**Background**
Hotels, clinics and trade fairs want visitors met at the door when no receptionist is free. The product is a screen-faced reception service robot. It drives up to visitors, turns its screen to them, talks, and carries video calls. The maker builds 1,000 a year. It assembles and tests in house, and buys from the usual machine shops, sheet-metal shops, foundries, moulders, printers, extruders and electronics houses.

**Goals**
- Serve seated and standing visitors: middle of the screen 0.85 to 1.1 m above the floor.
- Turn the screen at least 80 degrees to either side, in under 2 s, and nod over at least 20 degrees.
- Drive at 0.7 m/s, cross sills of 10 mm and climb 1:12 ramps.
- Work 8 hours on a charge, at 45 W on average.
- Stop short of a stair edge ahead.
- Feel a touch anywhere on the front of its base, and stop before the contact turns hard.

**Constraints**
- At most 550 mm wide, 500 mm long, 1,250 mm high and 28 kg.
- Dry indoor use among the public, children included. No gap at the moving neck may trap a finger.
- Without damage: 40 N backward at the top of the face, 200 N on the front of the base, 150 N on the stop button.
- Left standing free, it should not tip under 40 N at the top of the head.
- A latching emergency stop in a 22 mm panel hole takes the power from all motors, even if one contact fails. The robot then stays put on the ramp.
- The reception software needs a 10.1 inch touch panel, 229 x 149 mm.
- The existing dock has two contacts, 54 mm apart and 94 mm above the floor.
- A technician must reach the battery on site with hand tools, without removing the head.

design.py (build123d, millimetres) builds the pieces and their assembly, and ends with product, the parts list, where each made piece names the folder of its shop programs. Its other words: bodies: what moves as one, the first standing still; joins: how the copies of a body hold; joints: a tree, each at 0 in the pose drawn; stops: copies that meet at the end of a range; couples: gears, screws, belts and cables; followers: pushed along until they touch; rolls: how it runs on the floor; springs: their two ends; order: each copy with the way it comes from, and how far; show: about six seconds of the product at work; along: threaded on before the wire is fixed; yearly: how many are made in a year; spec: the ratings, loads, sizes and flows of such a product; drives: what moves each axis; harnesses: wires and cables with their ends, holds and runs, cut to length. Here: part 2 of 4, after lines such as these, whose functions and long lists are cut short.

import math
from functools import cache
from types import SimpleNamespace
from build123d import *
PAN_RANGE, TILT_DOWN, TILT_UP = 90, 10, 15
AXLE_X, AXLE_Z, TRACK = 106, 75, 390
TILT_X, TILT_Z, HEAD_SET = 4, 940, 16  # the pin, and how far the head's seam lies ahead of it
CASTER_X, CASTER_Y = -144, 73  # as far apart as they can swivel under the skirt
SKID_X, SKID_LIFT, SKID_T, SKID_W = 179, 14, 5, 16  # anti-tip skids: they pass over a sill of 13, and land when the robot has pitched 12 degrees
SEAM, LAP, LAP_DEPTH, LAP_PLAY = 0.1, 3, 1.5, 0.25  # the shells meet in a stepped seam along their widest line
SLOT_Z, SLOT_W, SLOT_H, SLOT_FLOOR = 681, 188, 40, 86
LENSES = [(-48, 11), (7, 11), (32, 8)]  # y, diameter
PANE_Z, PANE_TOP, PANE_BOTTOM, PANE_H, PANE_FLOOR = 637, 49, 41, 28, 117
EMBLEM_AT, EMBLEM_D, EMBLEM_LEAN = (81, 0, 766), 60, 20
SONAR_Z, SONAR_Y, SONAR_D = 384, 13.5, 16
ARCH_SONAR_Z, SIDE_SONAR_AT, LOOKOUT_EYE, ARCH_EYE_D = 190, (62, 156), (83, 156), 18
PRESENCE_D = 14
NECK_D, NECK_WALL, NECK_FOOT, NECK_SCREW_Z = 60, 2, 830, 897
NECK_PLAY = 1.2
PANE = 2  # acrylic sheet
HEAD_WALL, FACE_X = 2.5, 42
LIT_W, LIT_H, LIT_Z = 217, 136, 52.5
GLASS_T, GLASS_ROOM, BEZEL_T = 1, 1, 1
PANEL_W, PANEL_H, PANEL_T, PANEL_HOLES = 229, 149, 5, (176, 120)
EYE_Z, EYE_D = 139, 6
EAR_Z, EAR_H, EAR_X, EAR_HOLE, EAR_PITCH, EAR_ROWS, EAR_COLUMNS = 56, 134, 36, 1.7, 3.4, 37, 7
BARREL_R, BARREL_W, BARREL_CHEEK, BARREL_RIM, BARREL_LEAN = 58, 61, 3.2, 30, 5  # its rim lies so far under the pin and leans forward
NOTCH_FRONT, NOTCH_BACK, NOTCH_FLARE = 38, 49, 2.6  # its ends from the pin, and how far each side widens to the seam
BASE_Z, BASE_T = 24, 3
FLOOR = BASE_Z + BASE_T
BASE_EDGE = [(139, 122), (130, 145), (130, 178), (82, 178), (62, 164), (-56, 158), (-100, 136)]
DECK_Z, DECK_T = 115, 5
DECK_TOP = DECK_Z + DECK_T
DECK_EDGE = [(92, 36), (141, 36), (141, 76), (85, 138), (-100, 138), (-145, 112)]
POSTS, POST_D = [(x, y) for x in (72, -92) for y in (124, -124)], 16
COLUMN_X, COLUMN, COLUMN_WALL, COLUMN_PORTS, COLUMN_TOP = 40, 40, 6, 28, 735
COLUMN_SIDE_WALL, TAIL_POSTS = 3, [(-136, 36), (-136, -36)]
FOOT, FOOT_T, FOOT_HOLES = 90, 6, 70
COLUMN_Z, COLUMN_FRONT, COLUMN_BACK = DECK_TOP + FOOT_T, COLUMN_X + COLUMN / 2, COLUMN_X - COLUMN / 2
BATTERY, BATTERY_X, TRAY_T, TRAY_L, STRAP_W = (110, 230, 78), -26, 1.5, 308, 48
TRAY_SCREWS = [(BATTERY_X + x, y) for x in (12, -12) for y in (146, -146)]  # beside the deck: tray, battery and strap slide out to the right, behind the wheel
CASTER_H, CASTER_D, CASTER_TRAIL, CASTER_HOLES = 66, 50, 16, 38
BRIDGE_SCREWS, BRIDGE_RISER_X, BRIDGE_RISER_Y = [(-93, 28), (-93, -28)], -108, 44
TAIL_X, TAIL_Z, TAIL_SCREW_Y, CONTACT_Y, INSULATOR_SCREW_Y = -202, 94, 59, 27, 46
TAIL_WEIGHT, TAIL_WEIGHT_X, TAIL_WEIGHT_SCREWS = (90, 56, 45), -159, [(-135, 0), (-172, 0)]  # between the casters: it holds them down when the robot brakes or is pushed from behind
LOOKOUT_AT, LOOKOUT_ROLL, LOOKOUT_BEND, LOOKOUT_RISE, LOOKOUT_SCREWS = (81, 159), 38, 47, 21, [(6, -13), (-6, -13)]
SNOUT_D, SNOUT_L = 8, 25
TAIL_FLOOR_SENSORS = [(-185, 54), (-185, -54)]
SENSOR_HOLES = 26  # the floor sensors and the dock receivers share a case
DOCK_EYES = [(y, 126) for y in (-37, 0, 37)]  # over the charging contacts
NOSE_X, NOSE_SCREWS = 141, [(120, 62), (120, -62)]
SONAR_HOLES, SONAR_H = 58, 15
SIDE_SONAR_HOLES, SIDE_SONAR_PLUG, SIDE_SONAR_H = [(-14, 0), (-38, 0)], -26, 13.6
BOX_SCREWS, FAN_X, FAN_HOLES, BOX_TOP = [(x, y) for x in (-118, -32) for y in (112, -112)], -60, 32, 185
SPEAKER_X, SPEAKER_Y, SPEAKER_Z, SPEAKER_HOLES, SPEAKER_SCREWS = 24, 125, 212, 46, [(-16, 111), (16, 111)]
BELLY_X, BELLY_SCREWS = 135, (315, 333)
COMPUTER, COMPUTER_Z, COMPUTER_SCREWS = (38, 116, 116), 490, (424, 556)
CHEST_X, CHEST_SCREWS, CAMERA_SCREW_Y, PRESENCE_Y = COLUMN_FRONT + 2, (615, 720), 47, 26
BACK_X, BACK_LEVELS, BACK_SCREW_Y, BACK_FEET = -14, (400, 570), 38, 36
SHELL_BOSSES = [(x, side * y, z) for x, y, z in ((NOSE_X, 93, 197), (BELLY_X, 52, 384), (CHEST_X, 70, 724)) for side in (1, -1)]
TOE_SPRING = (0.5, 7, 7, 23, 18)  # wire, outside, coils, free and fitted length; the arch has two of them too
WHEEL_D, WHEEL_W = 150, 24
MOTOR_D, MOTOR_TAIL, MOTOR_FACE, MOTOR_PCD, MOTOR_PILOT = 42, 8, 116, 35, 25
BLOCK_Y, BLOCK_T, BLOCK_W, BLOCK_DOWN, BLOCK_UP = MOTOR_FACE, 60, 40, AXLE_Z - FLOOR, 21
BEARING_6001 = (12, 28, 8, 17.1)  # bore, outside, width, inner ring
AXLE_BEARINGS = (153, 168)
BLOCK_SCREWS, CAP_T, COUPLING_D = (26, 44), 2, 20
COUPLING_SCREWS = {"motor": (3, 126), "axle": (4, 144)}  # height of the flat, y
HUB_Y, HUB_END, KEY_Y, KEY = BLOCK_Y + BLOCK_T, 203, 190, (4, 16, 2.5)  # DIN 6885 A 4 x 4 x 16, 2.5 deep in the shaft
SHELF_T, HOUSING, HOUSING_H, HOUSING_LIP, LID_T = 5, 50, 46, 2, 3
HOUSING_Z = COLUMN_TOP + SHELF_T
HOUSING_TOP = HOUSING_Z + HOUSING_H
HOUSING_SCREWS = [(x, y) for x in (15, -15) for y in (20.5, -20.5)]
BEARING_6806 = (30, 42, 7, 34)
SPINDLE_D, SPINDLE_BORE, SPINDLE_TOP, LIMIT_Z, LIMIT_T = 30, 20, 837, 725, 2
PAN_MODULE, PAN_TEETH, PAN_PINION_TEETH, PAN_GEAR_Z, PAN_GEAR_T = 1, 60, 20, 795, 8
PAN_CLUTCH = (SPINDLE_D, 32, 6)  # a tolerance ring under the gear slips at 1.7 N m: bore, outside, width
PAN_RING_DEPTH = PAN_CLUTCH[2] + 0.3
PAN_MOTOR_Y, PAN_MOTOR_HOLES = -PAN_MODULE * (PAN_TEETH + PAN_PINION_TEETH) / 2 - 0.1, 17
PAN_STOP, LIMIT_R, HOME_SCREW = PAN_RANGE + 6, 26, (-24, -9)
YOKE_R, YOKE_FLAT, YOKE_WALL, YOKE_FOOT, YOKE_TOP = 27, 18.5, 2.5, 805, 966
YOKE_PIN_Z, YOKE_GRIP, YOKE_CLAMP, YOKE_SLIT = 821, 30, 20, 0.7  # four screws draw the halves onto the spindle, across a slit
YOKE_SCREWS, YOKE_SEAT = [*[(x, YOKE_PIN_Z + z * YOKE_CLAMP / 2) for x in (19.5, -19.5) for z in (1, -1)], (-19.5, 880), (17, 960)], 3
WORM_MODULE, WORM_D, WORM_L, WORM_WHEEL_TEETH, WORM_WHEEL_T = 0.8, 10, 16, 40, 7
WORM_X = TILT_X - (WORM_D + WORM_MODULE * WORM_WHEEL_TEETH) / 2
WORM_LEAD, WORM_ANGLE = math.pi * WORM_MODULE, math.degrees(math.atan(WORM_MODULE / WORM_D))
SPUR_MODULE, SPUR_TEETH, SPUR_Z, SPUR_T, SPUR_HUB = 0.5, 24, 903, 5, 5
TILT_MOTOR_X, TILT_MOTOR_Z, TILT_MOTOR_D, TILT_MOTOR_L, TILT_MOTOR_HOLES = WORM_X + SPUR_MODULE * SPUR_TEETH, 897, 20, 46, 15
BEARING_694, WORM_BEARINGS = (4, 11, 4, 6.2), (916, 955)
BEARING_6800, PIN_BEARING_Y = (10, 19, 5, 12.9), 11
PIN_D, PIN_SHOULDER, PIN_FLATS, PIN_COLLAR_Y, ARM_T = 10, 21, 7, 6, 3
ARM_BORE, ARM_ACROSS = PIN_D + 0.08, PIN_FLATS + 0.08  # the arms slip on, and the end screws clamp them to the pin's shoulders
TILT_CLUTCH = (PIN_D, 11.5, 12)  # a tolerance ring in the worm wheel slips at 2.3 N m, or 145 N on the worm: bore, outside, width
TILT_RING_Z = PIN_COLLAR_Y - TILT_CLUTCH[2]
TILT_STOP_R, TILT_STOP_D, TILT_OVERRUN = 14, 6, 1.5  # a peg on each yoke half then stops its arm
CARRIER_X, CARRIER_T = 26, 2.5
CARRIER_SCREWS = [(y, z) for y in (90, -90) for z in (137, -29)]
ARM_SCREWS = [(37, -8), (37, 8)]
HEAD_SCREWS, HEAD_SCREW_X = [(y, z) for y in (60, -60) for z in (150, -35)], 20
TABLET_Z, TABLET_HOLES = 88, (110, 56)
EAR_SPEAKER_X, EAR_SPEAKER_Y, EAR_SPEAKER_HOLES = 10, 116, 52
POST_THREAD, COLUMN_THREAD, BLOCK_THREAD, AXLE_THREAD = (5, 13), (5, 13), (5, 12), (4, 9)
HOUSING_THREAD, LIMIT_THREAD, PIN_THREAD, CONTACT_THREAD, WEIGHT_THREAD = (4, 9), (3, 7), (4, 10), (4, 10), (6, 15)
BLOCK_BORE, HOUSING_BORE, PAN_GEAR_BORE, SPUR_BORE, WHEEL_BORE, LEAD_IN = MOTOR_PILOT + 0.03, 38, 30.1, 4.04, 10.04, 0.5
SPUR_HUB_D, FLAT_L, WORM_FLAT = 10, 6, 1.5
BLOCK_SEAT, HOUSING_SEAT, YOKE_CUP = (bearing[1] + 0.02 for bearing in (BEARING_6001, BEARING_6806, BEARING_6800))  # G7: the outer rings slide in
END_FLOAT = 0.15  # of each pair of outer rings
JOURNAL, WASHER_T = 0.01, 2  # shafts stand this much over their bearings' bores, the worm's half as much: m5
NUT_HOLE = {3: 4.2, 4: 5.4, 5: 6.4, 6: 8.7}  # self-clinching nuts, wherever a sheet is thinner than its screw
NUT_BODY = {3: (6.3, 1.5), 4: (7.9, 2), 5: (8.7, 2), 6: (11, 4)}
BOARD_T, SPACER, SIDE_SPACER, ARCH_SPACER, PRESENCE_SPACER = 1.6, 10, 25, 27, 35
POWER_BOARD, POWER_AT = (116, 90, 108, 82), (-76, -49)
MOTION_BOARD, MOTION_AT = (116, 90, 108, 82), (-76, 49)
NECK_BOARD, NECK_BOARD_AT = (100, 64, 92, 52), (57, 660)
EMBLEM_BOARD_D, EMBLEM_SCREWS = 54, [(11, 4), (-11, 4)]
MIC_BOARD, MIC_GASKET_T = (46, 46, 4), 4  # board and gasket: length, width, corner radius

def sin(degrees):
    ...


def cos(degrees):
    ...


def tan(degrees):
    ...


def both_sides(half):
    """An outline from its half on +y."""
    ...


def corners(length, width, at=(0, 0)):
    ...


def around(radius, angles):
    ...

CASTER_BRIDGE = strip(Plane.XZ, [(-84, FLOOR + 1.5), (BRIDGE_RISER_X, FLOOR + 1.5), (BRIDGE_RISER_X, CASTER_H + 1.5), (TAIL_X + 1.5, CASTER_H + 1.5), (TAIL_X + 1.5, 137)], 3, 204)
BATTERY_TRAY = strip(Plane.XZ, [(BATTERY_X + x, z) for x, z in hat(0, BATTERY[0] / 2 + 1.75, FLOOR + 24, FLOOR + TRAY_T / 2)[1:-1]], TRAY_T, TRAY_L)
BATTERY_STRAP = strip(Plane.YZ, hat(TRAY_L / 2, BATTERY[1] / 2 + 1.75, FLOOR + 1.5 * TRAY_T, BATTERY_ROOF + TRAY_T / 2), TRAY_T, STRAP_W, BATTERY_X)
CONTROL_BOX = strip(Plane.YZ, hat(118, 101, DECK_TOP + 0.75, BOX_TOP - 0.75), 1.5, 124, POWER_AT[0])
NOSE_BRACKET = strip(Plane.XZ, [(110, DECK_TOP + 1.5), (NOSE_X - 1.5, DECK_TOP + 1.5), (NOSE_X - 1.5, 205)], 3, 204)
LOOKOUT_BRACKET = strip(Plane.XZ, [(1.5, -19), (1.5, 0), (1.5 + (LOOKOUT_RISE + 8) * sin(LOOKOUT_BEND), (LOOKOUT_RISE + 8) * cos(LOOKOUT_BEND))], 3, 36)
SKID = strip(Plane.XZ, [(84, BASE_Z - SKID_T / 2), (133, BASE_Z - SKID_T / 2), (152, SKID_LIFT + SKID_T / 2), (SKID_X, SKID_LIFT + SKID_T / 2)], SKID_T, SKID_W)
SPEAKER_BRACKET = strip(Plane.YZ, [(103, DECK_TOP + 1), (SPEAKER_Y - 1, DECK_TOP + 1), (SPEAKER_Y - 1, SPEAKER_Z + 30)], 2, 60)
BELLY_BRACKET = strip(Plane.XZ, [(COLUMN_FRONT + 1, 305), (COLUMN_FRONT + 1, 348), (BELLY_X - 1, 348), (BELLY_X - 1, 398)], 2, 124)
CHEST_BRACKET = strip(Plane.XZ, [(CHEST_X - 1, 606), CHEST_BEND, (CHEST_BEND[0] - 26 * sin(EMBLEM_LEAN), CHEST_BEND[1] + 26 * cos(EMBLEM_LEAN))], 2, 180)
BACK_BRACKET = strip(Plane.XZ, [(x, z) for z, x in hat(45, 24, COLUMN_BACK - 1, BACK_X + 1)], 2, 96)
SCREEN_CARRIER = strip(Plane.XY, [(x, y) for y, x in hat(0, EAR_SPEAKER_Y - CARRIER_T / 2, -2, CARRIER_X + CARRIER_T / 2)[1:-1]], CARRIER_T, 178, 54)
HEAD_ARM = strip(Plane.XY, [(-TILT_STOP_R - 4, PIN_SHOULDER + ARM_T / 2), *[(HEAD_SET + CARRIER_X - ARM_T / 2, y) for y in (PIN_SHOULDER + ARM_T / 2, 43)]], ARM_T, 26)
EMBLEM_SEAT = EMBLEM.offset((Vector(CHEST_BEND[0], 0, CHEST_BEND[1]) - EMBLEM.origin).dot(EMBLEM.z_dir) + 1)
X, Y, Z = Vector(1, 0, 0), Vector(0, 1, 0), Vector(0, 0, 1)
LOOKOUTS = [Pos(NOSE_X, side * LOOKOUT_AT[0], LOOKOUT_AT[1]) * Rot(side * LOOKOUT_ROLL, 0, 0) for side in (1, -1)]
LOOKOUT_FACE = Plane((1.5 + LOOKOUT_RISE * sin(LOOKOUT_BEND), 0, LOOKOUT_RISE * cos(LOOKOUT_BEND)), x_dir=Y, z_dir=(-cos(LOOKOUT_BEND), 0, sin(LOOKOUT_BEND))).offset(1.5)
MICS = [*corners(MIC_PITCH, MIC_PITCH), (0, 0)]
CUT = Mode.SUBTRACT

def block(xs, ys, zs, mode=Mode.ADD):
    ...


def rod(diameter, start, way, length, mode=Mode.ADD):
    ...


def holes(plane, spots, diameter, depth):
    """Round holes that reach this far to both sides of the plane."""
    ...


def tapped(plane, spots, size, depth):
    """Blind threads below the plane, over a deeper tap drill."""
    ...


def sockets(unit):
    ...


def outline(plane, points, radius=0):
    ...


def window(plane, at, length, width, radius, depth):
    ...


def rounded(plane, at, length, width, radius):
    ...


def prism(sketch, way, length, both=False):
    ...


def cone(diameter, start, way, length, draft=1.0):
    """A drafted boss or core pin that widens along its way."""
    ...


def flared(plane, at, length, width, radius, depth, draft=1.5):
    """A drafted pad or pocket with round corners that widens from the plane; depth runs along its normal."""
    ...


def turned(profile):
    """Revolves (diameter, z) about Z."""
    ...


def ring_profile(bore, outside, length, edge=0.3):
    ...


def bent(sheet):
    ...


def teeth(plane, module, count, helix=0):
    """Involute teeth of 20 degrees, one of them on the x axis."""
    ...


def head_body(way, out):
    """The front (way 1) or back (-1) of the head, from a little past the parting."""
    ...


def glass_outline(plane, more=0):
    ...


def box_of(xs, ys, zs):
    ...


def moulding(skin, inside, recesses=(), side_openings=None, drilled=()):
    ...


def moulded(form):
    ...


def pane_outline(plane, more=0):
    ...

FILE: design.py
def neck_notch(way, reach):
    """The opening under the head that the barrel of the neck fills, ahead of the parting (way 1) or behind it (-1)."""
    end = way * reach - HEAD_SET
    return flared(Plane.YZ.offset(end), (0, -46), BARREL_W + 2 * NECK_PLAY, 32, 1, -end - way * 8, math.degrees(math.atan(NOTCH_FLARE / abs(end))))


def ear_patch(side, more):
    """The side of the frame that a grille takes. It has draft both backward and inward."""
    ends = []
    for y, grown in ((115, more + 0.4), (147, more - 0.4)):
        half = [(EAR_X + grown, EAR_H / 2 + grown), (-24, EAR_H / 2 + 3.4 + grown)]
        ends.append(outline(Plane.XZ.offset(-side * y), [(x, EAR_Z + z) for x, z in both_sides(half)], 6 + grown).wire())
    return Solid.make_loft(ends, ruled=True)


@cache
def head_frame_form():
    ledge = FACE_X - PANE - HEAD_WALL
    with BuildPart() as inside:
        block((-30, SEAM), (-170, 170), (-85, 200))
        add(head_body(-1, -1.25) & box_of((-1.8, 3), (-122, 122), (-60, 180)), mode=CUT)  # lap
        add(head_body(1, -HEAD_WALL) & box_of((-4, ledge), (-150, 150), (-60, 180)))
        add([neck_notch(1, NOTCH_FRONT), ear_patch(1, 0), ear_patch(-1, 0)])
        add([cone(6.2, (CARRIER_X + CARRIER_T, y, z), X, 14, 0.6) for y, z in CARRIER_SCREWS], mode=CUT)
        add([cone(6.4, (HEAD_SCREW_X, y, z), X, 20, 0.6) for y, z in HEAD_SCREWS], mode=CUT)
        add([cone(2.45, (CARRIER_X, y, z), X, 11.5, -0.55) for y, z in CARRIER_SCREWS])
        add([cone(2.45, (HEAD_SCREW_X - 1, y, z), X, 18.5, -0.55) for y, z in HEAD_SCREWS])
    front = Plane.YZ.offset(FACE_X - PANE)
    recesses = [
        prism(glass_outline(front, 0.3), X, 4),
        [flared(Plane.YZ.offset(ledge - 1), (0, LIT_Z), PANEL_W + 1, PANEL_H + 1, 1, 4.5, 3), flared(Plane.YZ.offset(ledge - 1), (0, EYE_Z), 10, 10, 1, 4.5, 3)],
    ]
    return moulding(head_body(1, 0), inside.part, recesses)


def make_head_frame():
    return moulded(head_frame_form())


@cache
def head_cover_form():
    wells = [Vector(HEAD_SCREW_X, y, z) for y, z in HEAD_SCREWS]
    with BuildPart() as inside:
        block((-SEAM, 45), (-170, 170), (-85, 200))
        add(head_body(-1, -1.05) & box_of((-2.2, 3), (-124, 124), (-60, 180)))
        add(head_body(-1, -HEAD_WALL))
        add(neck_notch(-1, NOTCH_BACK))
        add([cone(11.2, well, -X, 96, 0.6) for well in wells], mode=CUT)
    recesses = [[cone(7.6, well - 2.5 * X, -X, 96, 0.6) for well in wells], [cone(3.2, well + X, -X, 5) for well in wells]]
    return moulding(head_body(-1, 0).fuse(*[cone(13, well + X, -X, 24) for well in wells]), inside.part, recesses)


def make_head_cover():
    return moulded(head_cover_form())


@cache
def ear_grille_form():
    """The left grille, with a flange that lies behind the frame."""
    with BuildPart() as skin:
        add(head_body(1, 0) & ear_patch(1, -0.15))
        add(head_body(1, -HEAD_WALL - 0.1) & box_of((-2, EAR_X - 6), (116, 150), (EAR_Z - EAR_H / 2 - 5, EAR_Z + EAR_H / 2 + 5)))
        split(bisect_by=Plane((SEAM, 125, 0), z_dir=X - Y * tan(1)))
    pores = []
    for column in range(EAR_COLUMNS):
        rows = EAR_ROWS - 2 * (column * column // 6)  # the field is rounded off toward the back
        pores += [cone(EAR_HOLE, (EAR_X - 4 - column * EAR_PITCH, 121, EAR_Z + (row - (rows - 1) / 2) * EAR_PITCH), Y, 20, 0.6) for row in range(rows)]
    return moulding(skin.part, head_body(1, -HEAD_WALL - 1.2), [pores])


@cache
def make_left_ear_grille():
    return moulded(ear_grille_form())


def make_right_ear_grille():
    with BuildPart() as piece:
        add(make_left_ear_grille())
        mirror(about=Plane.XZ, mode=Mode.REPLACE)
    return piece.part


BARREL_AT = Vector(TILT_X, 0, TILT_Z - NECK_FOOT)
BARREL_TOP = Plane(BARREL_AT, x_dir=X.rotate(Axis.Y, BARREL_LEAN), z_dir=Z.rotate(Axis.Y, BARREL_LEAN)).offset(-BARREL_RIM)


def barrel(wall, cheek):
    """The barrel of the neck cover, or with walls the trough in it."""
    with BuildPart() as body:
        add(flared(Plane(BARREL_AT - (BARREL_R + 1) * Z), (0, 0), 3 * BARREL_R, BARREL_W - 2 * cheek, 1, BARREL_R - 15, 0.6))
        rod(2 * (BARREL_R - wall), BARREL_AT - BARREL_W * Y, Y, 2 * BARREL_W, Mode.INTERSECT)
    return body.part


def neck_cover_form():
    """It parts at the barrel's rim: the lower half of the mould forms the outside and the bore, the upper half the trough."""
    above, trough = BARREL_TOP.location * box_of((-100, 100), (-100, 100), (0, 60)), barrel(NECK_WALL, BARREL_CHEEK)
    with BuildPart() as inside:
        block((-80, 80), (-60, 60), (-25, 100))
        add([barrel(0, 0), cone(NECK_D - 0.4, (0, 0, 0), Z, 66, 0.55)], mode=CUT)
        add(cone(NECK_D + 0.6 - 2 * NECK_WALL, (0, 0, -1), Z, 90, -0.5))
        add(above, mode=CUT)
        add(trough, mode=CUT)
    screws = [(3.2, (0, side * (BARREL_W / 2 + 1), NECK_SCREW_Z - NECK_FOOT), -side * Y, 7) for side in (1, -1)]
    return moulding(box_of((-60, 60), (-40, 40), (-5, 95)), inside.part, [above, trough], drilled=screws)


def make_neck_cover():
    return moulded(neck_cover_form())


def yoke_rib(z0, z1, x1):
    """A drafted shelf across the yoke, from its back wall to x1."""
    lean = (YOKE_FLAT + 1) * tan(0.6)
    ends = [outline(Plane.XZ.offset(-y), [(-30, z0 - more), (x1 + more, z0 - more), (x1 + more, z1 + more), (-30, z1 + more)]).wire() for y, more in ((-1, -lean), (YOKE_FLAT, 0))]
    return Solid.make_loft(ends, ruled=True)


@cache
def yoke_form(screwed, cup=YOKE_CUP):
    """Half of the tilt yoke, on +y: the one that the screws bite in, or the one that they pass. All of it is"""
    flat, middle = YOKE_FLAT - YOKE_WALL, (TILT_UP - TILT_DOWN) / 2
    peg = Vector(TILT_X - TILT_STOP_R * cos(middle), PIN_END, TILT_Z - TILT_STOP_R * sin(middle))
    with BuildPart() as skin:
        rod(2 * YOKE_R, (0, 0, YOKE_FOOT - 1), Z, YOKE_TOP - YOKE_FOOT + 2)
        lean = YOKE_FLAT * tan(1)
        extrude(outline(Plane.YZ, [(-2, YOKE_FOOT), (YOKE_FLAT, YOKE_FOOT + lean), (YOKE_FLAT, YOKE_TOP - lean), (-2, YOKE_TOP)]), 30, both=True, mode=Mode.INTERSECT)
        add(cone(6, (0, YOKE_R + 0.35, NECK_SCREW_Z), -Y, 10))
        add(cone(TILT_STOP_D, peg, -Y, 7, 0.6))
    low, high = WORM_BEARINGS
    with BuildPart() as inside:
        rod(2 * (YOKE_R - YOKE_WALL), (0, 0, YOKE_FOOT - 3), Z, YOKE_TOP - YOKE_FOOT + 6)
        block((-30, 30), (-0.5, flat), (YOKE_FOOT - 5, YOKE_TOP + 5), Mode.INTERSECT)
        gap = YOKE_GRIP / 2 - 2.5
        shelves = [(YOKE_PIN_Z - gap - 2.5, YOKE_PIN_Z - gap, 30), (YOKE_PIN_Z + gap, YOKE_PIN_Z + gap + 2.5, 30), (866, 868.5, 7), (TILT_MOTOR_Z - 2.5, TILT_MOTOR_Z, 7), (TILT_MOTOR_Z + 1.5, TILT_MOTOR_Z + 4, 8)]
        add([yoke_rib(*shelf) for shelf in shelves], mode=CUT)
        for z in WORM_BEARINGS:  # a cup for each worm bearing, on a rib
            add(yoke_rib(z + 0.75, z + 3.25, WORM_X + 6.6), mode=CUT)
            add(flared(Plane.XZ.offset(1), (WORM_X - 1.5, z + 2), 19, 7.2, 1, -flat - 2, 0.6), mode=CUT)
        add([cone(6.4 if screwed else 10.4, (x, -1, z), Y, 20, 0.6) for x, z in YOKE_SCREWS], mode=CUT)
        add(cone(BEARING_6800[1] + 4.4, (TILT_X, PIN_BEARING_Y, TILT_Z), Y, 7), mode=CUT)
        add(cone(7.5, (0, 14, YOKE_PIN_Z), Y, 3), mode=CUT)
        block((-50, 50), (-25, 0.05), (YOKE_FOOT - 25, YOKE_TOP + 25))
        block((-50, 50), (0, YOKE_SLIT / 2), (YOKE_FOOT - 25, 862))
        rod(SPINDLE_D, (0, 0, YOKE_FOOT - 2), Z, YOKE_GRIP + 6)
        rod(TILT_MOTOR_D + 0.1, (TILT_MOTOR_X, 0, 860), Z, TILT_MOTOR_Z + 0.5 - 860)
        rod(TILT_MOTOR_D + 1, (TILT_MOTOR_X, 0, TILT_MOTOR_Z + 1), Z, 4)
        for z in WORM_BEARINGS:
            rod(BEARING_694[1], (WORM_X, 0, z - 0.05), Z, BEARING_694[2] + 0.1)
            rod(8, (WORM_X, 0, z - 3), Z, 10)
        rod(cup, (TILT_X, 0, TILT_Z), Y, flat + 0.1)
        if screwed:
            add([cone(2.45, (x, 0, z), Y, flat, -0.55) for x, z in YOKE_SCREWS])
    recesses = [[cone(15, (TILT_X, flat - 1, TILT_Z), Y, 5, 3), cone(2.25, (0, flat + 1.5, NECK_SCREW_Z), Y, 12, 0.55), flared(Plane.XZ.offset(-9), (8, 915), 18, 16, 5, -12, 3)]]
    recesses += [[flared(Plane.XZ.offset(-8), (WORM_X - 4.5, z + 2), 20, 3, 1, -13, 0.6) for z in (low, high)]]  # the cups are cored out
    recesses += [[flared(Plane.XZ.offset(-1.5), (-YOKE_R, z + 2), 6.4, 2.4, 1, -8, 0.6) for z in (low, high)]]
    recesses += [cone(2.2, peg - 5 * Y, Y, 6)]
    if not screwed:
        recesses += [[cone(6, (x, YOKE_SEAT, z), Y, 20, 0.6) for x, z in YOKE_SCREWS], [cone(3.1, (x, -0.5, z), Y, 5) for x, z in YOKE_SCREWS], cone(4.2, (0, 13, YOKE_PIN_Z), Y, 7)]
    return moulding(skin.part, inside.part, recesses)


def make_left_yoke_half():
    return moulded(yoke_form(True))


def make_right_yoke_half():
    with BuildPart() as piece:
        add(moulded(yoke_form(False)))
        mirror(about=Plane.XZ, mode=Mode.REPLACE)
    return piece.part


# ======== Acrylic and foam, cut by laser
def make_screen_bezel():
    """The black foam tape that beds the cover glass on frame and panel."""
    with BuildPart() as piece:
        extrude(glass_outline(Plane.XY), BEZEL_T)
        window(Plane.XY, (0, LIT_Z), LIT_W + 0.6, LIT_H + 0.6, 0.5, PANE)
        holes(Plane.XY, [(0, EYE_Z)], EYE_D + 0.3, PANE)
    return piece.part


def make_camera_window():
    with BuildPart() as piece:
        extrude(rounded(Plane.XY, (0, 0), SLOT_W - 0.6, SLOT_H - 0.6, SLOT_H / 2 - 2.3), PANE)
        for y, diameter in LENSES:
            holes(Plane.XY, [(y, 0)], diameter, PANE)
    return piece.part


def make_sensor_window():
    with BuildPart() as piece:
        extrude(pane_outline(Plane.XY, -0.3), PANE)
        holes(Plane.XY, [(0, 0)], PRESENCE_D + 1.5, PANE)
    return piece.part


def make_emblem():
    with BuildPart() as piece:
        rod(EMBLEM_D, (0, 0, -PANE), Z, PANE)
    return piece.part


PADS = {"Battery pad": (STRAP_W - 4, BATTERY[1] - 20, 3, 4)}  # as cut; fitting squeezes it by 30 percent


def pad(width, length, radius, thickness):
    with BuildPart() as piece:
        extrude(rounded(Plane.XY, (0, 0), width, length, radius), thickness)
    return piece.part


def make_battery_pad():
    return pad(*PADS["Battery pad"])


def make_microphone_gasket():
    """Closed-cell foam tape that seals each microphone to its own hole in the shell."""
    with BuildPart() as piece:
        extrude(rounded(Plane.XY, (0, 0), *MIC_BOARD), MIC_GASKET_T)
        holes(Plane.XY, MICS, 6.2, MIC_GASKET_T)
    return piece.part


def make_contact_insulator():
    with BuildPart() as piece:
        extrude(rounded(Plane.XY, (0, 0), 2 * INSULATOR_SCREW_Y + 12, 30, 3), 3)
        holes(Plane.XY, [(INSULATOR_SCREW_Y, 0), (-INSULATOR_SCREW_Y, 0)], 3.4, 3)
        holes(Plane.XY, [(CONTACT_Y, 0), (-CONTACT_Y, 0)], 8.3, 3)
        window(Plane.XY, (0, 0), 19.3, 13, 0.3, 3)  # rocker switch, 19 x 13 cut-out
    return piece.part


# ======== Metal plates and brackets
def on_drives(spots):
    return [(AXLE_X + side * x, side * y) for side in (1, -1) for x, y in spots]


def pair(x, y):
    return [(x, y), (-x, y)]


INNER_Y, SKID_Y = (BLOCK_Y + (BLOCK_T + way * BLOCK_SCREWS[1]) / 2 for way in (-1, 1))
DRIVE_SCREWS, SKID_SCREWS = (on_drives(pair(BLOCK_SCREWS[0] / 2, y)) for y in (INNER_Y, SKID_Y))  # the outer screws of each bearing block also hold a skid


def make_base_plate():
    with BuildPart() as piece:
        extrude(outline(Plane.XY, both_sides(BASE_EDGE), 6), BASE_T)
        holes(Plane.XY, POSTS + BRIDGE_SCREWS, 5.5, BASE_T)
        holes(Plane.XY, DRIVE_SCREWS + SKID_SCREWS, 5.3, BASE_T)
        holes(Plane.XY, TRAY_SCREWS, NUT_HOLE[5], BASE_T)
    return piece.part


def make_anti_tip_skid():
    with BuildPart() as piece:
        add(bent(SKID))
        fillet(edges().filter_by(Axis.Z).group_by(Axis.X)[-1], 7)
        holes(Plane((AXLE_X, 0, BASE_Z)), pair(BLOCK_SCREWS[0] / 2, 0), 5.5, SKID_T)
    return piece.part


def make_deck():
    with BuildPart() as piece:
        extrude(outline(Plane.XY, both_sides(DECK_EDGE), 8), DECK_T)
        holes(Plane.XY, POSTS + TAIL_POSTS, 5.5, DECK_T)
        holes(Plane.XY, corners(FOOT_HOLES, FOOT_HOLES, (COLUMN_X, 0)), NUT_HOLE[6], DECK_T)
        holes(Plane.XY, corners(COLUMN_PORTS, COLUMN_PORTS, (COLUMN_X, 0)), 11, DECK_T)
        holes(Plane.XY, NOSE_SCREWS + BOX_SCREWS + [(SPEAKER_X + x, side * y) for x, y in SPEAKER_SCREWS for side in (1, -1)], 4, DECK_T)
        holes(Plane.XY, corners(*POWER_BOARD[2:], POWER_AT) + corners(*MOTION_BOARD[2:], MOTION_AT), 3, DECK_T)
    return piece.part


def make_column_foot():
    with BuildPart() as piece:
        extrude(rounded(Plane.XY, (0, 0), FOOT, FOOT, 8), FOOT_T)
        holes(Plane.XY, corners(FOOT_HOLES, FOOT_HOLES), 6.6, FOOT_T)
        holes(Plane.XY, corners(COLUMN_PORTS, COLUMN_PORTS), 5.8, FOOT_T)
    return piece.part


def make_neck_shelf():
    with BuildPart() as piece:
        extrude(outline(Plane.XY, both_sides([(COLUMN_FRONT - 0.5, 26.5), (-29, 26.5)]), 4), SHELF_T)
        holes(Plane.XY, [(0, 0)], BEARING_6806[1] - 5, SHELF_T)
        holes(Plane.XY, corners(COLUMN_PORTS, COLUMN_PORTS, (COLUMN_X, 0)), 5.5, SHELF_T)
        holes(Plane.XY, HOUSING_SCREWS, 4.5, SHELF_T)
        holes(Plane.XY, [HOME_SCREW], 3, SHELF_T)
        with Locations(Plane.XY.offset(SHELF_T)), Locations(*corners(COLUMN_PORTS, COLUMN_PORTS, (COLUMN_X, 0))[2:]):
            CounterSinkHole(2.75, 5.6, SHELF_T, 90)  # ISO 10642, under the housing
    return piece.part


def make_pan_motor_plate():
    with BuildPart() as piece:
        extrude(outline(Plane.XY, [(27, 28), (-27, 28), (-27, -20), (-20, -54), (27, -54)], 5), LID_T)
        holes(Plane.XY, [(0, 0)], HOUSING_BORE, LID_T)
        holes(Plane.XY, HOUSING_SCREWS, 4.5, LID_T)
        holes(Plane.XY, [(0, PAN_MOTOR_Y)], 7.2, LID_T)
        holes(Plane.XY, pair(PAN_MOTOR_HOLES / 2, PAN_MOTOR_Y), 3.4, LID_T)
    return piece.part


LIMIT_SCREWS = around((SPINDLE_D + SPINDLE_BORE) / 4, (0, 120, 240))


def make_limit_plate():
    """Its tongue trips the home switch, and one of its flanks meets the column's back past each end of the range."""
    foot, along = Vector(cos(PAN_STOP), sin(PAN_STOP)) * COLUMN_BACK, Vector(-sin(PAN_STOP), cos(PAN_STOP))
    flank = [tuple(foot + along * run)[:2] for run in (10, 30)]
    with BuildPart() as piece:
        with BuildSketch():
            Polygon(*both_sides([(0, 15), *flank]), align=None)
            Circle(LIMIT_R, mode=Mode.INTERSECT)
            Circle(17.5)
            Circle(SPINDLE_BORE / 2 - 0.5, mode=CUT)
        extrude(amount=LIMIT_T)
        holes(Plane.XY, LIMIT_SCREWS, 3.4, LIMIT_T)
    return piece.part


def make_tilt_motor_plate():
    with BuildPart() as piece:
        extrude(rounded(Plane.XY, (0, 0), 22, 2 * (YOKE_FLAT - YOKE_WALL) - 0.4, 2), 1.5)
        holes(Plane.XY, [(0, 0)], 7.2, 2)
        holes(Plane.XY, both_sides([(0, TILT_MOTOR_HOLES / 2)]), 2.9, 2)
    return piece.part


MOTOR_SCREWS = around(MOTOR_PCD / 2, (45, 135, 225, 315))


def make_bearing_cap():
    with BuildPart() as piece:
        extrude(rounded(Plane.XY, (0, 0), BLOCK_W - 2, BLOCK_W - 2, 4), CAP_T)
        holes(Plane.XY, [(0, 0)], BEARING_6001[1] - 4, CAP_T)
        holes(Plane.XY, MOTOR_SCREWS, 4.5, CAP_T)
    return piece.part


DOCK_SCREWS = [(y + side * SENSOR_HOLES / 2, z) for y, z in DOCK_EYES for side in (1, -1)]
TAIL_SENSOR_SCREWS = [(x, y + side * SENSOR_HOLES / 2) for x, y in TAIL_FLOOR_SENSORS for side in (1, -1)]
CASTER_SCREWS = [spot for y in (CASTER_Y, -CASTER_Y) for spot in corners(CASTER_HOLES, CASTER_HOLES, (CASTER_X, y))]


def make_caster_bridge():
    tail = Plane.YZ.offset(TAIL_X)
    with BuildPart() as piece:
        add(bent(CASTER_BRIDGE))
        holes(Plane.XY.offset(FLOOR), BRIDGE_SCREWS, NUT_HOLE[5], 4)
        holes(Plane.XY.offset(CASTER_H), CASTER_SCREWS, NUT_HOLE[5], 4)
        holes(Plane.XY.offset(CASTER_H), TAIL_POSTS, 6.2, 4)
        holes(Plane.XY.offset(CASTER_H), TAIL_WEIGHT_SCREWS, 6.6, 4)
        holes(Plane.XY.offset(CASTER_H), TAIL_FLOOR_SENSORS, 12, 4)
        holes(Plane.XY.offset(CASTER_H), TAIL_SENSOR_SCREWS, 3, 4)
        holes(tail, DOCK_EYES, 12, 4)
        holes(tail, DOCK_SCREWS, 3, 4)
        holes(tail, pair(TAIL_SCREW_Y, TAIL_Z), NUT_HOLE[4], 4)
        holes(tail, pair(INSULATOR_SCREW_Y, TAIL_Z), 3, 4)
        window(tail, (0, TAIL_Z), 76, 21, 3, 4)
        for side in (1, -1):
            extrude(outline(tail, [(side * 55, 138), (side * 77, 84), (side * 77, 138)]), 4, both=True, mode=CUT)
            extrude(outline(Plane.XY, [(x, side * y) for x, y in ((-210, 75), (-192, 75), (-176, 104), (-210, 104))]), 140, dir=Z, mode=CUT)
            window(Plane.XY, (BRIDGE_RISER_X + 12, side * (BRIDGE_RISER_Y + 40)), 40, 80, 3, 80)
    return piece.part


def make_battery_tray():
    with BuildPart() as piece:
        add(bent(BATTERY_TRAY))
        holes(Plane.XY.offset(FLOOR), TRAY_SCREWS, 5.8, 4)
        for corner in corners(STRAP_W + 100, BATTERY[1] + 90, (BATTERY_X, 0)):
            window(Plane.XY.offset(FLOOR), corner, 100, 100, 4, 30)
    return piece.part

def make_battery_strap():
    with BuildPart() as piece:
        add(bent(BATTERY_STRAP))
        holes(Plane.XY.offset(FLOOR), TRAY_SCREWS, 6.6, 4)
    return piece.part


def make_control_box():
    top = Plane.XY.offset(BOX_TOP)
    with BuildPart() as piece:
        add(bent(CONTROL_BOX))
        holes(Plane.XY.offset(DECK_TOP), BOX_SCREWS, 5.2, 3)
        holes(top, [(FAN_X, 0)], 35, 3)
        holes(top, corners(FAN_HOLES, FAN_HOLES, (FAN_X, 0)), NUT_HOLE[3], 3)  # 40 mm fan
        for y in (*range(40, 90, 10), *range(-80, -30, 10)):
            window(top, (POWER_AT[0], y), 80, 4, 1.9, 3)
    return piece.part


ARCH_SONAR_SCREWS = pair(SONAR_HOLES / 2, ARCH_SONAR_Z)
SIDE_SONAR_SCREWS = [spot for run, _ in SIDE_SONAR_HOLES for spot in pair(SIDE_SONAR_AT[0] + run, SIDE_SONAR_AT[1])]


def boss_holes(x):
    holes(Plane.YZ.offset(x), [boss[1:] for boss in SHELL_BOSSES if boss[0] == x], 4.5, 3)


def make_nose_bracket():
    face = Plane.YZ.offset(NOSE_X)
    with BuildPart() as piece:
        add(bent(NOSE_BRACKET))
        holes(Plane.XY.offset(DECK_TOP), NOSE_SCREWS, 4.5, 3)
        window(Plane.XY.offset(DECK_TOP), (110, 0), 34, 80, 4, 4)
        holes(face, ARCH_SONAR_SCREWS + SIDE_SONAR_SCREWS, 3, 3)
        for frame in LOOKOUTS:
            holes(Plane(frame * Plane.YZ.location), LOOKOUT_SCREWS, 3, 3)
        for spot in [(0, ARCH_SONAR_Z - 3), *pair(59, ARCH_SONAR_Z - 3)]:
            window(face, spot, 24, 22, 4, 3)
        for spot in pair(SIDE_SONAR_AT[0] + SIDE_SONAR_PLUG, SIDE_SONAR_AT[1]):
            window(face, spot, 14, 20, 4, 3)
        boss_holes(NOSE_X)
    return piece.part


def make_floor_sensor_bracket():
    with BuildPart() as piece:
        add(bent(LOOKOUT_BRACKET))
        holes(Plane.YZ, LOOKOUT_SCREWS, 3.4, 4)
        holes(LOOKOUT_FACE, [(0, 0)], SNOUT_D + 0.6, 4)
        holes(LOOKOUT_FACE, pair(SENSOR_HOLES / 2, 0), 3, 4)
    return piece.part


def make_speaker_bracket():
    face = Plane.XZ.offset(-SPEAKER_Y)
    with BuildPart() as piece:
        add(bent(SPEAKER_BRACKET))
        holes(Plane.XY.offset(DECK_TOP), SPEAKER_SCREWS, 4.5, 3)
        holes(face, [(0, SPEAKER_Z)], 51, 3)
        holes(face, corners(SPEAKER_HOLES, SPEAKER_HOLES, (0, SPEAKER_Z)), NUT_HOLE[3], 3)
    return piece.part


SONAR_SCREWS = pair(SONAR_HOLES / 2, SONAR_Z)


def make_belly_bracket():
    face = Plane.YZ.offset(BELLY_X)
    with BuildPart() as piece:
        add(bent(BELLY_BRACKET))
        holes(Plane.YZ.offset(COLUMN_FRONT), [(0, z) for z in BELLY_SCREWS], 4.5, 3)
        holes(face, SONAR_SCREWS, NUT_HOLE[3], 3)
        window(face, (0, SONAR_Z - 2), 24, 18, 3, 3)
        boss_holes(BELLY_X)
    return piece.part


NECK_BOARD_SCREWS = corners(*NECK_BOARD[:1:-1], NECK_BOARD_AT)


def make_chest_bracket():
    face = Plane.YZ.offset(CHEST_X)
    with BuildPart() as piece:
        add(bent(CHEST_BRACKET))
        for side in (1, -1):
            extrude(outline(face, [(side * y, z) for y, z in ((95, 706), (77, 733), (20, 733), (20, 790), (95, 790))]), 20, both=True, mode=CUT)
        holes(face, [(0, z) for z in CHEST_SCREWS], 4.5, 3)
        holes(face, pair(CAMERA_SCREW_Y, SLOT_Z), 3.4, 3)
        holes(face, pair(PRESENCE_Y, PANE_Z) + NECK_BOARD_SCREWS, NUT_HOLE[3], 3)
        holes(EMBLEM_SEAT, EMBLEM_SCREWS, NUT_HOLE[3], 3)
        window(face, (-42, PANE_Z), 18, 18, 5, 3)
        boss_holes(CHEST_X)
    return piece.part


def make_back_bracket():
    with BuildPart() as piece:
        add(bent(BACK_BRACKET))
        holes(Plane.YZ.offset(COLUMN_BACK), both_sides([(0, BACK_FEET)]), 5.2, 3)
        holes(Plane.YZ.offset(BACK_X), pair(BACK_SCREW_Y, 0), NUT_HOLE[4], 3)
        holes(Plane.YZ.offset(BACK_X), [(0, 0)], 22.3, 3)  # IEC 60947-5-1
    return piece.part


EAR_SPEAKER_SCREWS = [(EAR_SPEAKER_X, EAR_Z + side * EAR_SPEAKER_HOLES / 2) for side in (1, -1)]


def make_screen_carrier():
    face = Plane.YZ.offset(CARRIER_X)
    with BuildPart() as piece:
        add(bent(SCREEN_CARRIER))
        for side in (1, -1):
            for z in (EAR_Z + 45 + 40, EAR_Z - 45 - 40):
                window(face, (side * 118, z), 40, 80, 3, 40)
            cheek = Plane.XZ.offset(-side * EAR_SPEAKER_Y)
            holes(cheek, EAR_SPEAKER_SCREWS, NUT_HOLE[3], 3)
            window(cheek, (EAR_SPEAKER_X, EAR_Z), 15, 38, 6, 3)
        window(face, (0, -40), 76, 46, 4, 3)
        window(face, (0, 0), 36, 56, 4, 3)
        holes(face, CARRIER_SCREWS + corners(*PANEL_HOLES, (0, LIT_Z)), 3.4, 3)
        holes(face, HEAD_SCREWS[1::2], 14, 3)
        holes(face, corners(*TABLET_HOLES, (0, TABLET_Z)) + [(side * y, z) for y, z in ARM_SCREWS for side in (1, -1)], NUT_HOLE[3], 3)
        window(face, (0, EYE_Z + 4), 24, 24, 4, 3)
        window(face, (-74, TABLET_Z), 16, 26, 4, 3)
    return piece.part


def make_head_arm(stock=0):
    """Its broached hole slips onto the pin's flats, and its forked tail meets the yoke's peg past each end of the range."""
    swing = (TILT_UP + TILT_DOWN) / 2 + TILT_OVERRUN
    flank = [(-x, x * tan(swing) + TILT_STOP_D / 2 / cos(swing)) for x in (TILT_STOP_R - 4.5, TILT_STOP_R + 5)]
    side = Plane.XZ.offset(-PIN_SHOULDER)
    with BuildPart() as piece:
        add(bent(HEAD_ARM))
        holes(Plane.YZ.offset(HEAD_SET + CARRIER_X), ARM_SCREWS, 3.4, 3)
        extrude(outline(side, both_sides(flank), 1), ARM_T + 1, both=True, mode=CUT)
        with BuildSketch(side):
            Circle(ARM_BORE / 2 - stock)
            Rectangle(PIN_D + 1, ARM_ACROSS - 2 * stock, mode=Mode.INTERSECT)
        extrude(amount=ARM_T + 1, both=True, mode=CUT)
    return piece.part


# ======== Sawn, milled and turned pieces
def column_section(port):
    with BuildSketch() as section:
        RectangleRounded(COLUMN, COLUMN, 3)
        with BuildSketch(mode=CUT):
            Rectangle(COLUMN - 2 * COLUMN_WALL, COLUMN_PORTS - 10)
            Rectangle(COLUMN_PORTS - 10, COLUMN - 2 * COLUMN_SIDE_WALL)
            fillet(vertices(), 2)
        with GridLocations(COLUMN_PORTS, COLUMN_PORTS, 2, 2):
            Circle(port / 2, mode=CUT)
    return section.sketch


COLUMN_SCREWS = {1: (*BELLY_SCREWS, *COMPUTER_SCREWS, *CHEST_SCREWS), -1: [z + side * BACK_FEET for z in BACK_LEVELS for side in (1, -1)]}  # in front and behind


def make_column():
    with BuildPart() as piece:
        extrude(column_section(4.2), COLUMN_TOP - COLUMN_Z)
        for z in (0, COLUMN_TOP - COLUMN_Z):
            holes(Plane.XY.offset(z), corners(COLUMN_PORTS, COLUMN_PORTS), *COLUMN_THREAD)
        for side, levels in COLUMN_SCREWS.items():
            holes(Plane.YZ.offset(side * COLUMN / 2), [(0, z - COLUMN_Z) for z in levels], 4, COLUMN_WALL + 1)
    return piece.part


POST_LENGTHS = {"Post": DECK_Z - FLOOR, "Tail post": DECK_Z - CASTER_H - CASTER_BRIDGE.thickness}


def post(length):
    with BuildPart() as piece:
        rod(POST_D, (0, 0, 0), Z, length)
        tapped(Plane.XY.offset(length), [(0, 0)], *POST_THREAD)
        tapped(Plane.YX, [(0, 0)], *POST_THREAD)
    return piece.part


def make_post():
    return post(POST_LENGTHS["Post"])


def make_tail_post():
    return post(POST_LENGTHS["Tail post"])


def make_tail_weight():
    length, width, height = TAIL_WEIGHT
    with BuildPart() as piece:
        extrude(rounded(Plane.XY, (0, 0), length, width, 5), height)
        tapped(Plane((-TAIL_WEIGHT_X, 0, height)), TAIL_WEIGHT_SCREWS, *WEIGHT_THREAD)
    return piece.part


BLOCK_SEAT_DEPTH = HUB_Y - AXLE_BEARINGS[0] + END_FLOAT
KEY_HOLE = (8, COUPLING_SCREWS["axle"][1] - BLOCK_Y)  # the way to the coupling's set screw: diameter, z


def make_bearing_block():
    """One bore along z takes the motor's pilot, the coupling and both bearings. It stands on its face at +y."""
    with BuildPart() as piece:
        block((-BLOCK_W / 2, BLOCK_W / 2), (-BLOCK_UP, BLOCK_DOWN), (0, BLOCK_T))
        holes(Plane.XY, [(0, 0)], BLOCK_BORE, BLOCK_T)
        rod(BLOCK_SEAT, (0, 0, BLOCK_T), -Z, BLOCK_SEAT_DEPTH, CUT)
        mouths = edges().filter_by(GeomType.CIRCLE).sort_by(Axis.Z)
        chamfer([mouths[0], mouths[-1]], LEAD_IN)
        holes(Plane.XY, MOTOR_SCREWS, 4.5, BLOCK_T)
        rod(KEY_HOLE[0], (0, 0, KEY_HOLE[1]), X, BLOCK_W, CUT)
        tapped(Plane((0, BLOCK_DOWN, BLOCK_T / 2), x_dir=X, z_dir=Y), corners(*BLOCK_SCREWS), *BLOCK_THREAD)
    return piece.part


def make_neck_housing():
    with BuildPart() as piece:
        block((-HOUSING / 2, HOUSING / 2), (-HOUSING / 2, HOUSING / 2), (0, HOUSING_H))
        holes(Plane.XY, [(0, 0)], HOUSING_BORE, HOUSING_H)
        with Locations((0, 0, HOUSING_H)):
            CounterSinkHole(HOUSING_SEAT / 2, HOUSING_SEAT / 2 + LEAD_IN, HOUSING_H - HOUSING_LIP, 90)
        tapped(Plane.XY.offset(HOUSING_H), HOUSING_SCREWS, *HOUSING_THREAD)
        tapped(Plane((0, 0, 0), x_dir=X, z_dir=-Z), HOUSING_SCREWS, *HOUSING_THREAD)
    return piece.part


AXLE_END = HUB_END - 0.5
AXLE_PROFILE = [(9, 136), (10, 136.5), (10, 150), (15, 150), (15, AXLE_BEARINGS[0]), (12 + JOURNAL, AXLE_BEARINGS[0]), (12 + JOURNAL, AXLE_END - 0.6), (10.8, AXLE_END)]


def make_axle():
    with BuildPart() as piece:
        turned([(0, AXLE_PROFILE[0][1]), *AXLE_PROFILE, (0, AXLE_END)])
        tapped(Plane.XY.offset(AXLE_END), [(0, 0)], *AXLE_THREAD)
        with BuildSketch(Plane.YZ.offset(6 - KEY[2])), Locations((0, KEY_Y)):
            SlotOverall(KEY[1], KEY[0], rotation=90)
        extrude(amount=4, mode=CUT)
        flat, y = COUPLING_SCREWS["axle"]
        block((flat, 6), (-5, 5), (y - FLAT_L / 2, y + FLAT_L / 2), CUT)
    return piece.part


PAN_BEARINGS = (HOUSING_Z + HOUSING_LIP, HOUSING_TOP - END_FLOAT - BEARING_6806[2])
AXLE_GAP, NECK_GAP = AXLE_BEARINGS[1] - AXLE_BEARINGS[0] - BEARING_6001[2], PAN_BEARINGS[1] - PAN_BEARINGS[0] - BEARING_6806[2]
SLEEVES = {"Axle spacer": (12.2, 16, AXLE_GAP), "Spindle spacer": (30.2, 33.6, NECK_GAP), "Spindle retainer": (30.2, 33.6, PAN_BEARINGS[0] - LIMIT_Z - LIMIT_T)}


def sleeve(name):
    with BuildPart() as piece:
        turned(ring_profile(*SLEEVES[name]))
    return piece.part


def make_axle_spacer():
    return sleeve("Axle spacer")


def make_spindle_spacer():
    return sleeve("Spindle spacer")


def make_spindle_retainer():
    return sleeve("Spindle retainer")


SPINDLE_FOOT, SPINDLE_HEAD, SPINDLE_SEAT = LIMIT_Z + LIMIT_T + 0.2 - HOUSING_TOP, SPINDLE_TOP - HOUSING_TOP, PAN_GEAR_Z - HOUSING_TOP
SPINDLE_PROFILE = [(29, SPINDLE_FOOT), (30 + JOURNAL, SPINDLE_FOOT + 0.5), (30 + JOURNAL, -END_FLOAT), (33.6, -END_FLOAT), (33.6, 5), (36, 5), (36, SPINDLE_SEAT), (30, SPINDLE_SEAT), (30, SPINDLE_HEAD - 0.8), (28.4, SPINDLE_HEAD)]


def make_spindle():
    with BuildPart() as piece:
        turned([(SPINDLE_BORE, SPINDLE_FOOT), *SPINDLE_PROFILE, (SPINDLE_BORE + 2, SPINDLE_HEAD), (SPINDLE_BORE, SPINDLE_HEAD - 1)])
        tapped(Plane((0, 0, SPINDLE_FOOT), x_dir=X, z_dir=-Z), LIMIT_SCREWS, *LIMIT_THREAD)
        rod(4, (0, 0, YOKE_PIN_Z - HOUSING_TOP), -Y, SPINDLE_D, CUT)
    return piece.part


def make_pan_gear():
    with BuildPart() as piece:
        extrude(teeth(Plane.XY, PAN_MODULE, PAN_TEETH), PAN_GEAR_T, dir=Z)
        holes(Plane.XY, [(0, 0)], PAN_GEAR_BORE, PAN_GEAR_T)
        with Locations(Plane.YX):
            CounterSinkHole(PAN_CLUTCH[1] / 2, PAN_CLUTCH[1] / 2 + 0.3, PAN_RING_DEPTH, 90)
    return piece.part


def pinion(module, count, width, hub):
    """A gear with a hub and a set screw."""
    with BuildPart() as piece:
        extrude(teeth(Plane.XY, module, count), width, dir=Z)
        rod(SPUR_HUB_D, (0, 0, width), Z, hub)
        holes(Plane.XY, [(0, 0)], SPUR_BORE, width + hub)
        rod(3, (0, 0, width + hub / 2), X, 6, CUT)
    return piece.part


def make_pan_pinion():
    return pinion(PAN_MODULE, PAN_PINION_TEETH, PAN_GEAR_T + 1, SPUR_HUB)


def make_tilt_gear():
    return pinion(SPUR_MODULE, SPUR_TEETH, SPUR_T, SPUR_HUB)


WORM_TIP, WORM_ROOT = WORM_D + 2 * WORM_MODULE, WORM_D - 2.5 * WORM_MODULE
WORM_GROOVE = WORM_LEAD / 2 - 2.5 * WORM_MODULE * tan(20) + 0.04  # its width at the root, with the backlash
WORM_FOOT, WORM_LOW, WORM_HIGH = SPUR_Z - TILT_Z, WORM_BEARINGS[0] + BEARING_694[2] - TILT_Z, WORM_BEARINGS[1] - TILT_Z
WORM_PROFILE = [(3.4, WORM_FOOT), (4 + JOURNAL / 2, WORM_FOOT + 0.3), (4 + JOURNAL / 2, WORM_LOW), (5.4, WORM_LOW), (5.4, -WORM_L / 2), (WORM_TIP, -WORM_L / 2), (WORM_TIP, WORM_L / 2), (5.4, WORM_L / 2), (5.4, WORM_HIGH), (4 + JOURNAL / 2, WORM_HIGH), (4 + JOURNAL / 2, WORM_HIGH + 4), (3.4, WORM_HIGH + 4.3)]


def make_worm():
    inner, outer = WORM_ROOT / 2, WORM_TIP / 2 + 0.2
    wide = WORM_GROOVE / 2 + (outer - inner) * tan(20)
    with BuildPart() as turn:
        section = outline(Plane.XZ, [(inner, -WORM_GROOVE / 2), (outer, -wide), (outer, wide), (inner, WORM_GROOVE / 2)])
        sweep(section, Edge.make_helix(WORM_LEAD, WORM_LEAD, WORM_D / 2), is_frenet=True)
    with BuildPart() as piece:
        turned([(0, WORM_FOOT), *WORM_PROFILE, (0, WORM_PROFILE[-1][1])])
        for k in range(-4, 4):
            add(Pos(0, 0, (k + 0.25) * WORM_LEAD) * Rot(0, 0, 90) * turn.part, mode=CUT)
        block((WORM_FLAT, 3), (-2, 2), (WORM_FOOT + SPUR_T + 0.5, WORM_FOOT + SPUR_T + SPUR_HUB - 0.5), CUT)
    return piece.part


WHEEL_HUB_D = 18
WHEEL_HUB = [(12.8, PIN_BEARING_Y), (12.8, PIN_BEARING_Y - 1), (WHEEL_HUB_D, PIN_BEARING_Y - 1)]  # its nose at -z meets the right bearing


def make_worm_wheel():
    """The hob cuts straight across, so it has no throat"""
    twist = math.degrees(WORM_WHEEL_T * tan(WORM_ANGLE) / (WORM_MODULE * WORM_WHEEL_TEETH / 2))
    rim = teeth(Plane.XY.offset(-WORM_WHEEL_T / 2).rotated((0, 0, -twist / 2)), WORM_MODULE, WORM_WHEEL_TEETH, WORM_ANGLE)
    with BuildPart() as piece:
        add(Solid.extrude_linear_with_rotation(rim.face(), (0, 0, -WORM_WHEEL_T / 2), Z * WORM_WHEEL_T, twist))
        turned([(0, -PIN_BEARING_Y), *[(d, -z) for d, z in WHEEL_HUB], WHEEL_HUB[-1], (0, WHEEL_HUB[-1][1])])
        holes(Plane.XY, [(0, 0)], WHEEL_BORE, PIN_BEARING_Y)
        with Locations((0, 0, WHEEL_HUB[-1][1])):
            CounterSinkHole(TILT_CLUTCH[1] / 2, TILT_CLUTCH[1] / 2 + LEAD_IN, WHEEL_HUB[-1][1] - TILT_RING_Z, 90)
    return piece.part


PIN_END, PIN_LEAD_IN = PIN_SHOULDER + ARM_T - 0.2, 0.3
PIN_PROFILE = [(PIN_D - 0.8, PIN_END), (PIN_D + JOURNAL, PIN_END - 0.4)]
PIN_COLLAR = [(PIN_D + JOURNAL, PIN_BEARING_Y), (TILT_CLUTCH[1] - 0.05, PIN_BEARING_Y), (TILT_CLUTCH[1] - 0.05, PIN_COLLAR_Y), (PIN_D + JOURNAL, PIN_COLLAR_Y)]


def make_tilt_pin():
    with BuildPart() as piece:
        turned([(0, PIN_END), *PIN_PROFILE, *PIN_COLLAR, *[(d, -z) for d, z in PIN_PROFILE[::-1]], (0, -PIN_END)])
        for end in (1, -1):
            tapped(Plane((0, 0, end * PIN_END), z_dir=end * Z), [(0, 0)], *PIN_THREAD)
            for side in (1, -1):
                block((-5, 5), (side * PIN_FLATS / 2, side * 6), (end * PIN_SHOULDER, end * 25), CUT)
        ends = edges().filter_by(Axis.X).group_by(Axis.Z)
        chamfer(ends[0] + ends[-1], PIN_LEAD_IN)
    return piece.part


def make_toe_spring():
    wire, outside, _, _, fitted = TOE_SPRING
    with BuildPart() as piece:
        rod(outside, (0, 0, 0), Z, fitted)
        holes(Plane.XY, [(0, 0)], outside - 2 * wire, fitted)
    return piece.part


CONTACT_PROFILE = [(8, 0), (8, 3), (14, 3), (14, 24), (12, 25)]  # its spigot passes the insulator, so that the terminal is clamped on metal


def make_charging_contact():
    with BuildPart() as piece:
        turned([(0, 0), *CONTACT_PROFILE, (0, CONTACT_PROFILE[-1][1])])
        tapped(Plane.YX, [(0, 0)], *CONTACT_THREAD)
    return piece.part


# ======== Circuit boards, bare
def board(length, width, *spacing):
    with BuildPart() as piece:
        extrude(rounded(Plane.XY, (0, 0), length, width, 2), BOARD_T)
        holes(Plane.XY, corners(*spacing), 3.2, BOARD_T)
    return piece.part


def make_power_board():
    return board(*POWER_BOARD)


def make_motion_board():
    return board(*MOTION_BOARD)


def make_neck_board():
    return board(*NECK_BOARD)


def make_emblem_board():
    with BuildPart() as piece:
        rod(EMBLEM_BOARD_D, (0, 0, 0), Z, BOARD_T)
        holes(Plane.XY, EMBLEM_SCREWS, 3.2, BOARD_T)
    return piece.part


def make_microphone_board():
    with BuildPart() as piece:
        extrude(rounded(Plane.XY, (0, 0), *MIC_BOARD), BOARD_T)
    return piece.part


# ======== Bought units
@cache
def make_screw(size):
    """ISO 7380 button head, ISO 4762 cap head, ISO 10642 countersunk, ISO 4026 set screw or pan-head tapping screw."""
    kind, numbers = size.split()
    d, length = map(float, numbers.lstrip("M").split("x"))
    head = {
        "ISO7380": [(1.9 * d, 0), (1.9 * d, 0.08 * d), (1.72 * d, 0.22 * d), (0.77 * d, 0.55 * d)],
        "ISO4762": [(1.75 * d, 0), (1.75 * d, 0.9 * d), (1.57 * d, d)],
        "ISO10642": [(2.24 * d, 0)],
        "ISO4026": [],
        "TAPPING": [(1.9 * d, 0), (1.9 * d, 0.48 * d), (1.26 * d, 0.83 * d)],
    }[kind]
    tip = [(0.2 * d, -length), (d, 0.8 * d - length)] if kind == "TAPPING" else [(0.76 * d, -length), (d, 0.12 * d - length)]
    side = [*tip, (d, -0.62 * d if kind == "ISO10642" else 0), *head]
    with BuildPart() as piece:
        turned([(0, -length), *side, (0, side[-1][1])])
        with BuildSketch(Plane.XY.offset(side[-1][1])):
            RegularPolygon(0.3 * d, 6)
        extrude(amount=-0.35 * d, mode=CUT)
    return piece.part


def make_spacer(height):
    """Hexagon spacer M3, with a stud below."""
    with BuildPart() as piece:
        with BuildSketch():
            RegularPolygon(2.75, 6, major_radius=False)
        extrude(amount=height)
        rod(3, (0, 0, 0), -Z, 5)
        rod(3, (0, 0, height), -Z, 7, CUT)
    return piece.part


def make_ring(bore, outside, width):
    """A bearing's ring or a washer."""
    with BuildPart() as piece:
        turned(ring_profile(bore, outside, width, 0.2))
    return piece.part


def make_tolerance_ring(shaft, seat, width):
    return make_ring(shaft - 0.04, seat + 0.06, width)


def make_bearing(bore, outside, width, between_rings):
    return make_ring(bore, between_rings, width), make_ring(between_rings + 0.2, outside, width)


@cache
def make_clinch_nut(size):
    body, height = NUT_BODY[size]
    with BuildPart() as piece:
        turned([(size, -0.9), (NUT_HOLE[size], -0.9), (NUT_HOLE[size], 0), (body, 0), (body, height), (size, height)])
    return piece.part


def make_key():
    with BuildPart() as piece:
        with BuildSketch(Plane.YZ):
            SlotOverall(KEY[1], KEY[0], rotation=90)
        extrude(amount=KEY[0])
    return piece.part


def gearmotor(name, diameter, length, gearhead, pilot, shaft, screws, thread):
    """The case, below its mounting face: gearhead, motor and encoder cap."""
    can = diameter - 1
    with BuildPart() as piece:
        turned([(0, -length), (diameter, -length), (diameter, -0.84 * length), (can, -0.84 * length), (can, -gearhead), (diameter, -gearhead), (diameter, 0), (pilot, 0), (pilot, 2), (0, 2)])
        rod(shaft + 0.1, (0, 0, 2), -Z, 12, CUT)
        holes(Plane.XY, screws, thread, 2.2 * thread)
        sockets(name)
    return piece.part


def motor_shaft(diameter, length, flat):
    with BuildPart() as piece:
        turned([(0, -10), (diameter, -10), (diameter, length - 0.4), (diameter - 0.8, length), (0, length)])
        block((diameter / 2 - flat, diameter), (-diameter, diameter), (4, length), CUT)
    return piece.part


def make_wheel_motor():
    return gearmotor("Wheel motor", MOTOR_D, MOTOR_FACE - MOTOR_TAIL, 44, MOTOR_PILOT, 8, MOTOR_SCREWS, 4)


def make_pan_motor():
    return gearmotor("Pan motor", 25, 64, 25, 7, 4, pair(PAN_MOTOR_HOLES / 2, 0), 3)


def make_tilt_motor():
    return gearmotor("Tilt motor", TILT_MOTOR_D, TILT_MOTOR_L, 16, 7, 4, both_sides([(0, TILT_MOTOR_HOLES / 2)]), 2.5)


def make_coupling():
    hub, jaws = COUPLING_D, COUPLING_D - 1
    with BuildPart() as piece:
        turned([(8, 122.5), (hub, 122.5), (hub, 131), (jaws, 131), (jaws, 139), (hub, 139), (hub, 147.5), (10, 147.5), (10, 135), (8, 135)])
        for _, y in COUPLING_SCREWS.values():
            rod(4, (0, 0, y), X, 13, CUT)
    return piece.part


def make_wheel():
    inner, outer, rim = (TRACK - WHEEL_W) / 2, (TRACK + WHEEL_W) / 2, WHEEL_D - 26
    with BuildPart() as piece:
        turned([(12.04, HUB_Y), (16.6, HUB_Y), (16.6, 184), (30, 184), (30, 192), (rim - 8, 192), (rim - 8, inner), (rim, inner), (rim, outer), (rim - 8, outer), (rim - 8, 198), (30, 198), (30, HUB_END), (12.04, HUB_END)])
        holes(Plane.XY.offset(TRACK / 2), around(37, range(0, 360, 60)), 26, 5)
        block((0, 7.8), (-2, 2), (HUB_Y, HUB_END), CUT)
    return piece.part


def make_tyre():
    with BuildPart() as piece:
        rod(WHEEL_D, (0, 0, (TRACK - WHEEL_W) / 2), Z, WHEEL_W)
        fillet(edges().filter_by(GeomType.CIRCLE), 7)
        holes(Plane.XY.offset(TRACK / 2), [(0, 0)], WHEEL_D - 26, WHEEL_W)
    return piece.part


def make_caster_plate():
    with BuildPart() as piece:
        extrude(rounded(Plane.XY.offset(CASTER_H), (0, 0), 50, 50, 5), -2)
        holes(Plane.XY.offset(CASTER_H), corners(CASTER_HOLES, CASTER_HOLES), 5.5, 3)
        turned([(0, CASTER_H - 2), (34, CASTER_H - 2), (34, CASTER_H - 5), (10, CASTER_H - 5), (10, CASTER_H - 12), (16, CASTER_H - 12), (16, CASTER_H - 14), (0, CASTER_H - 14)])
    return piece.part
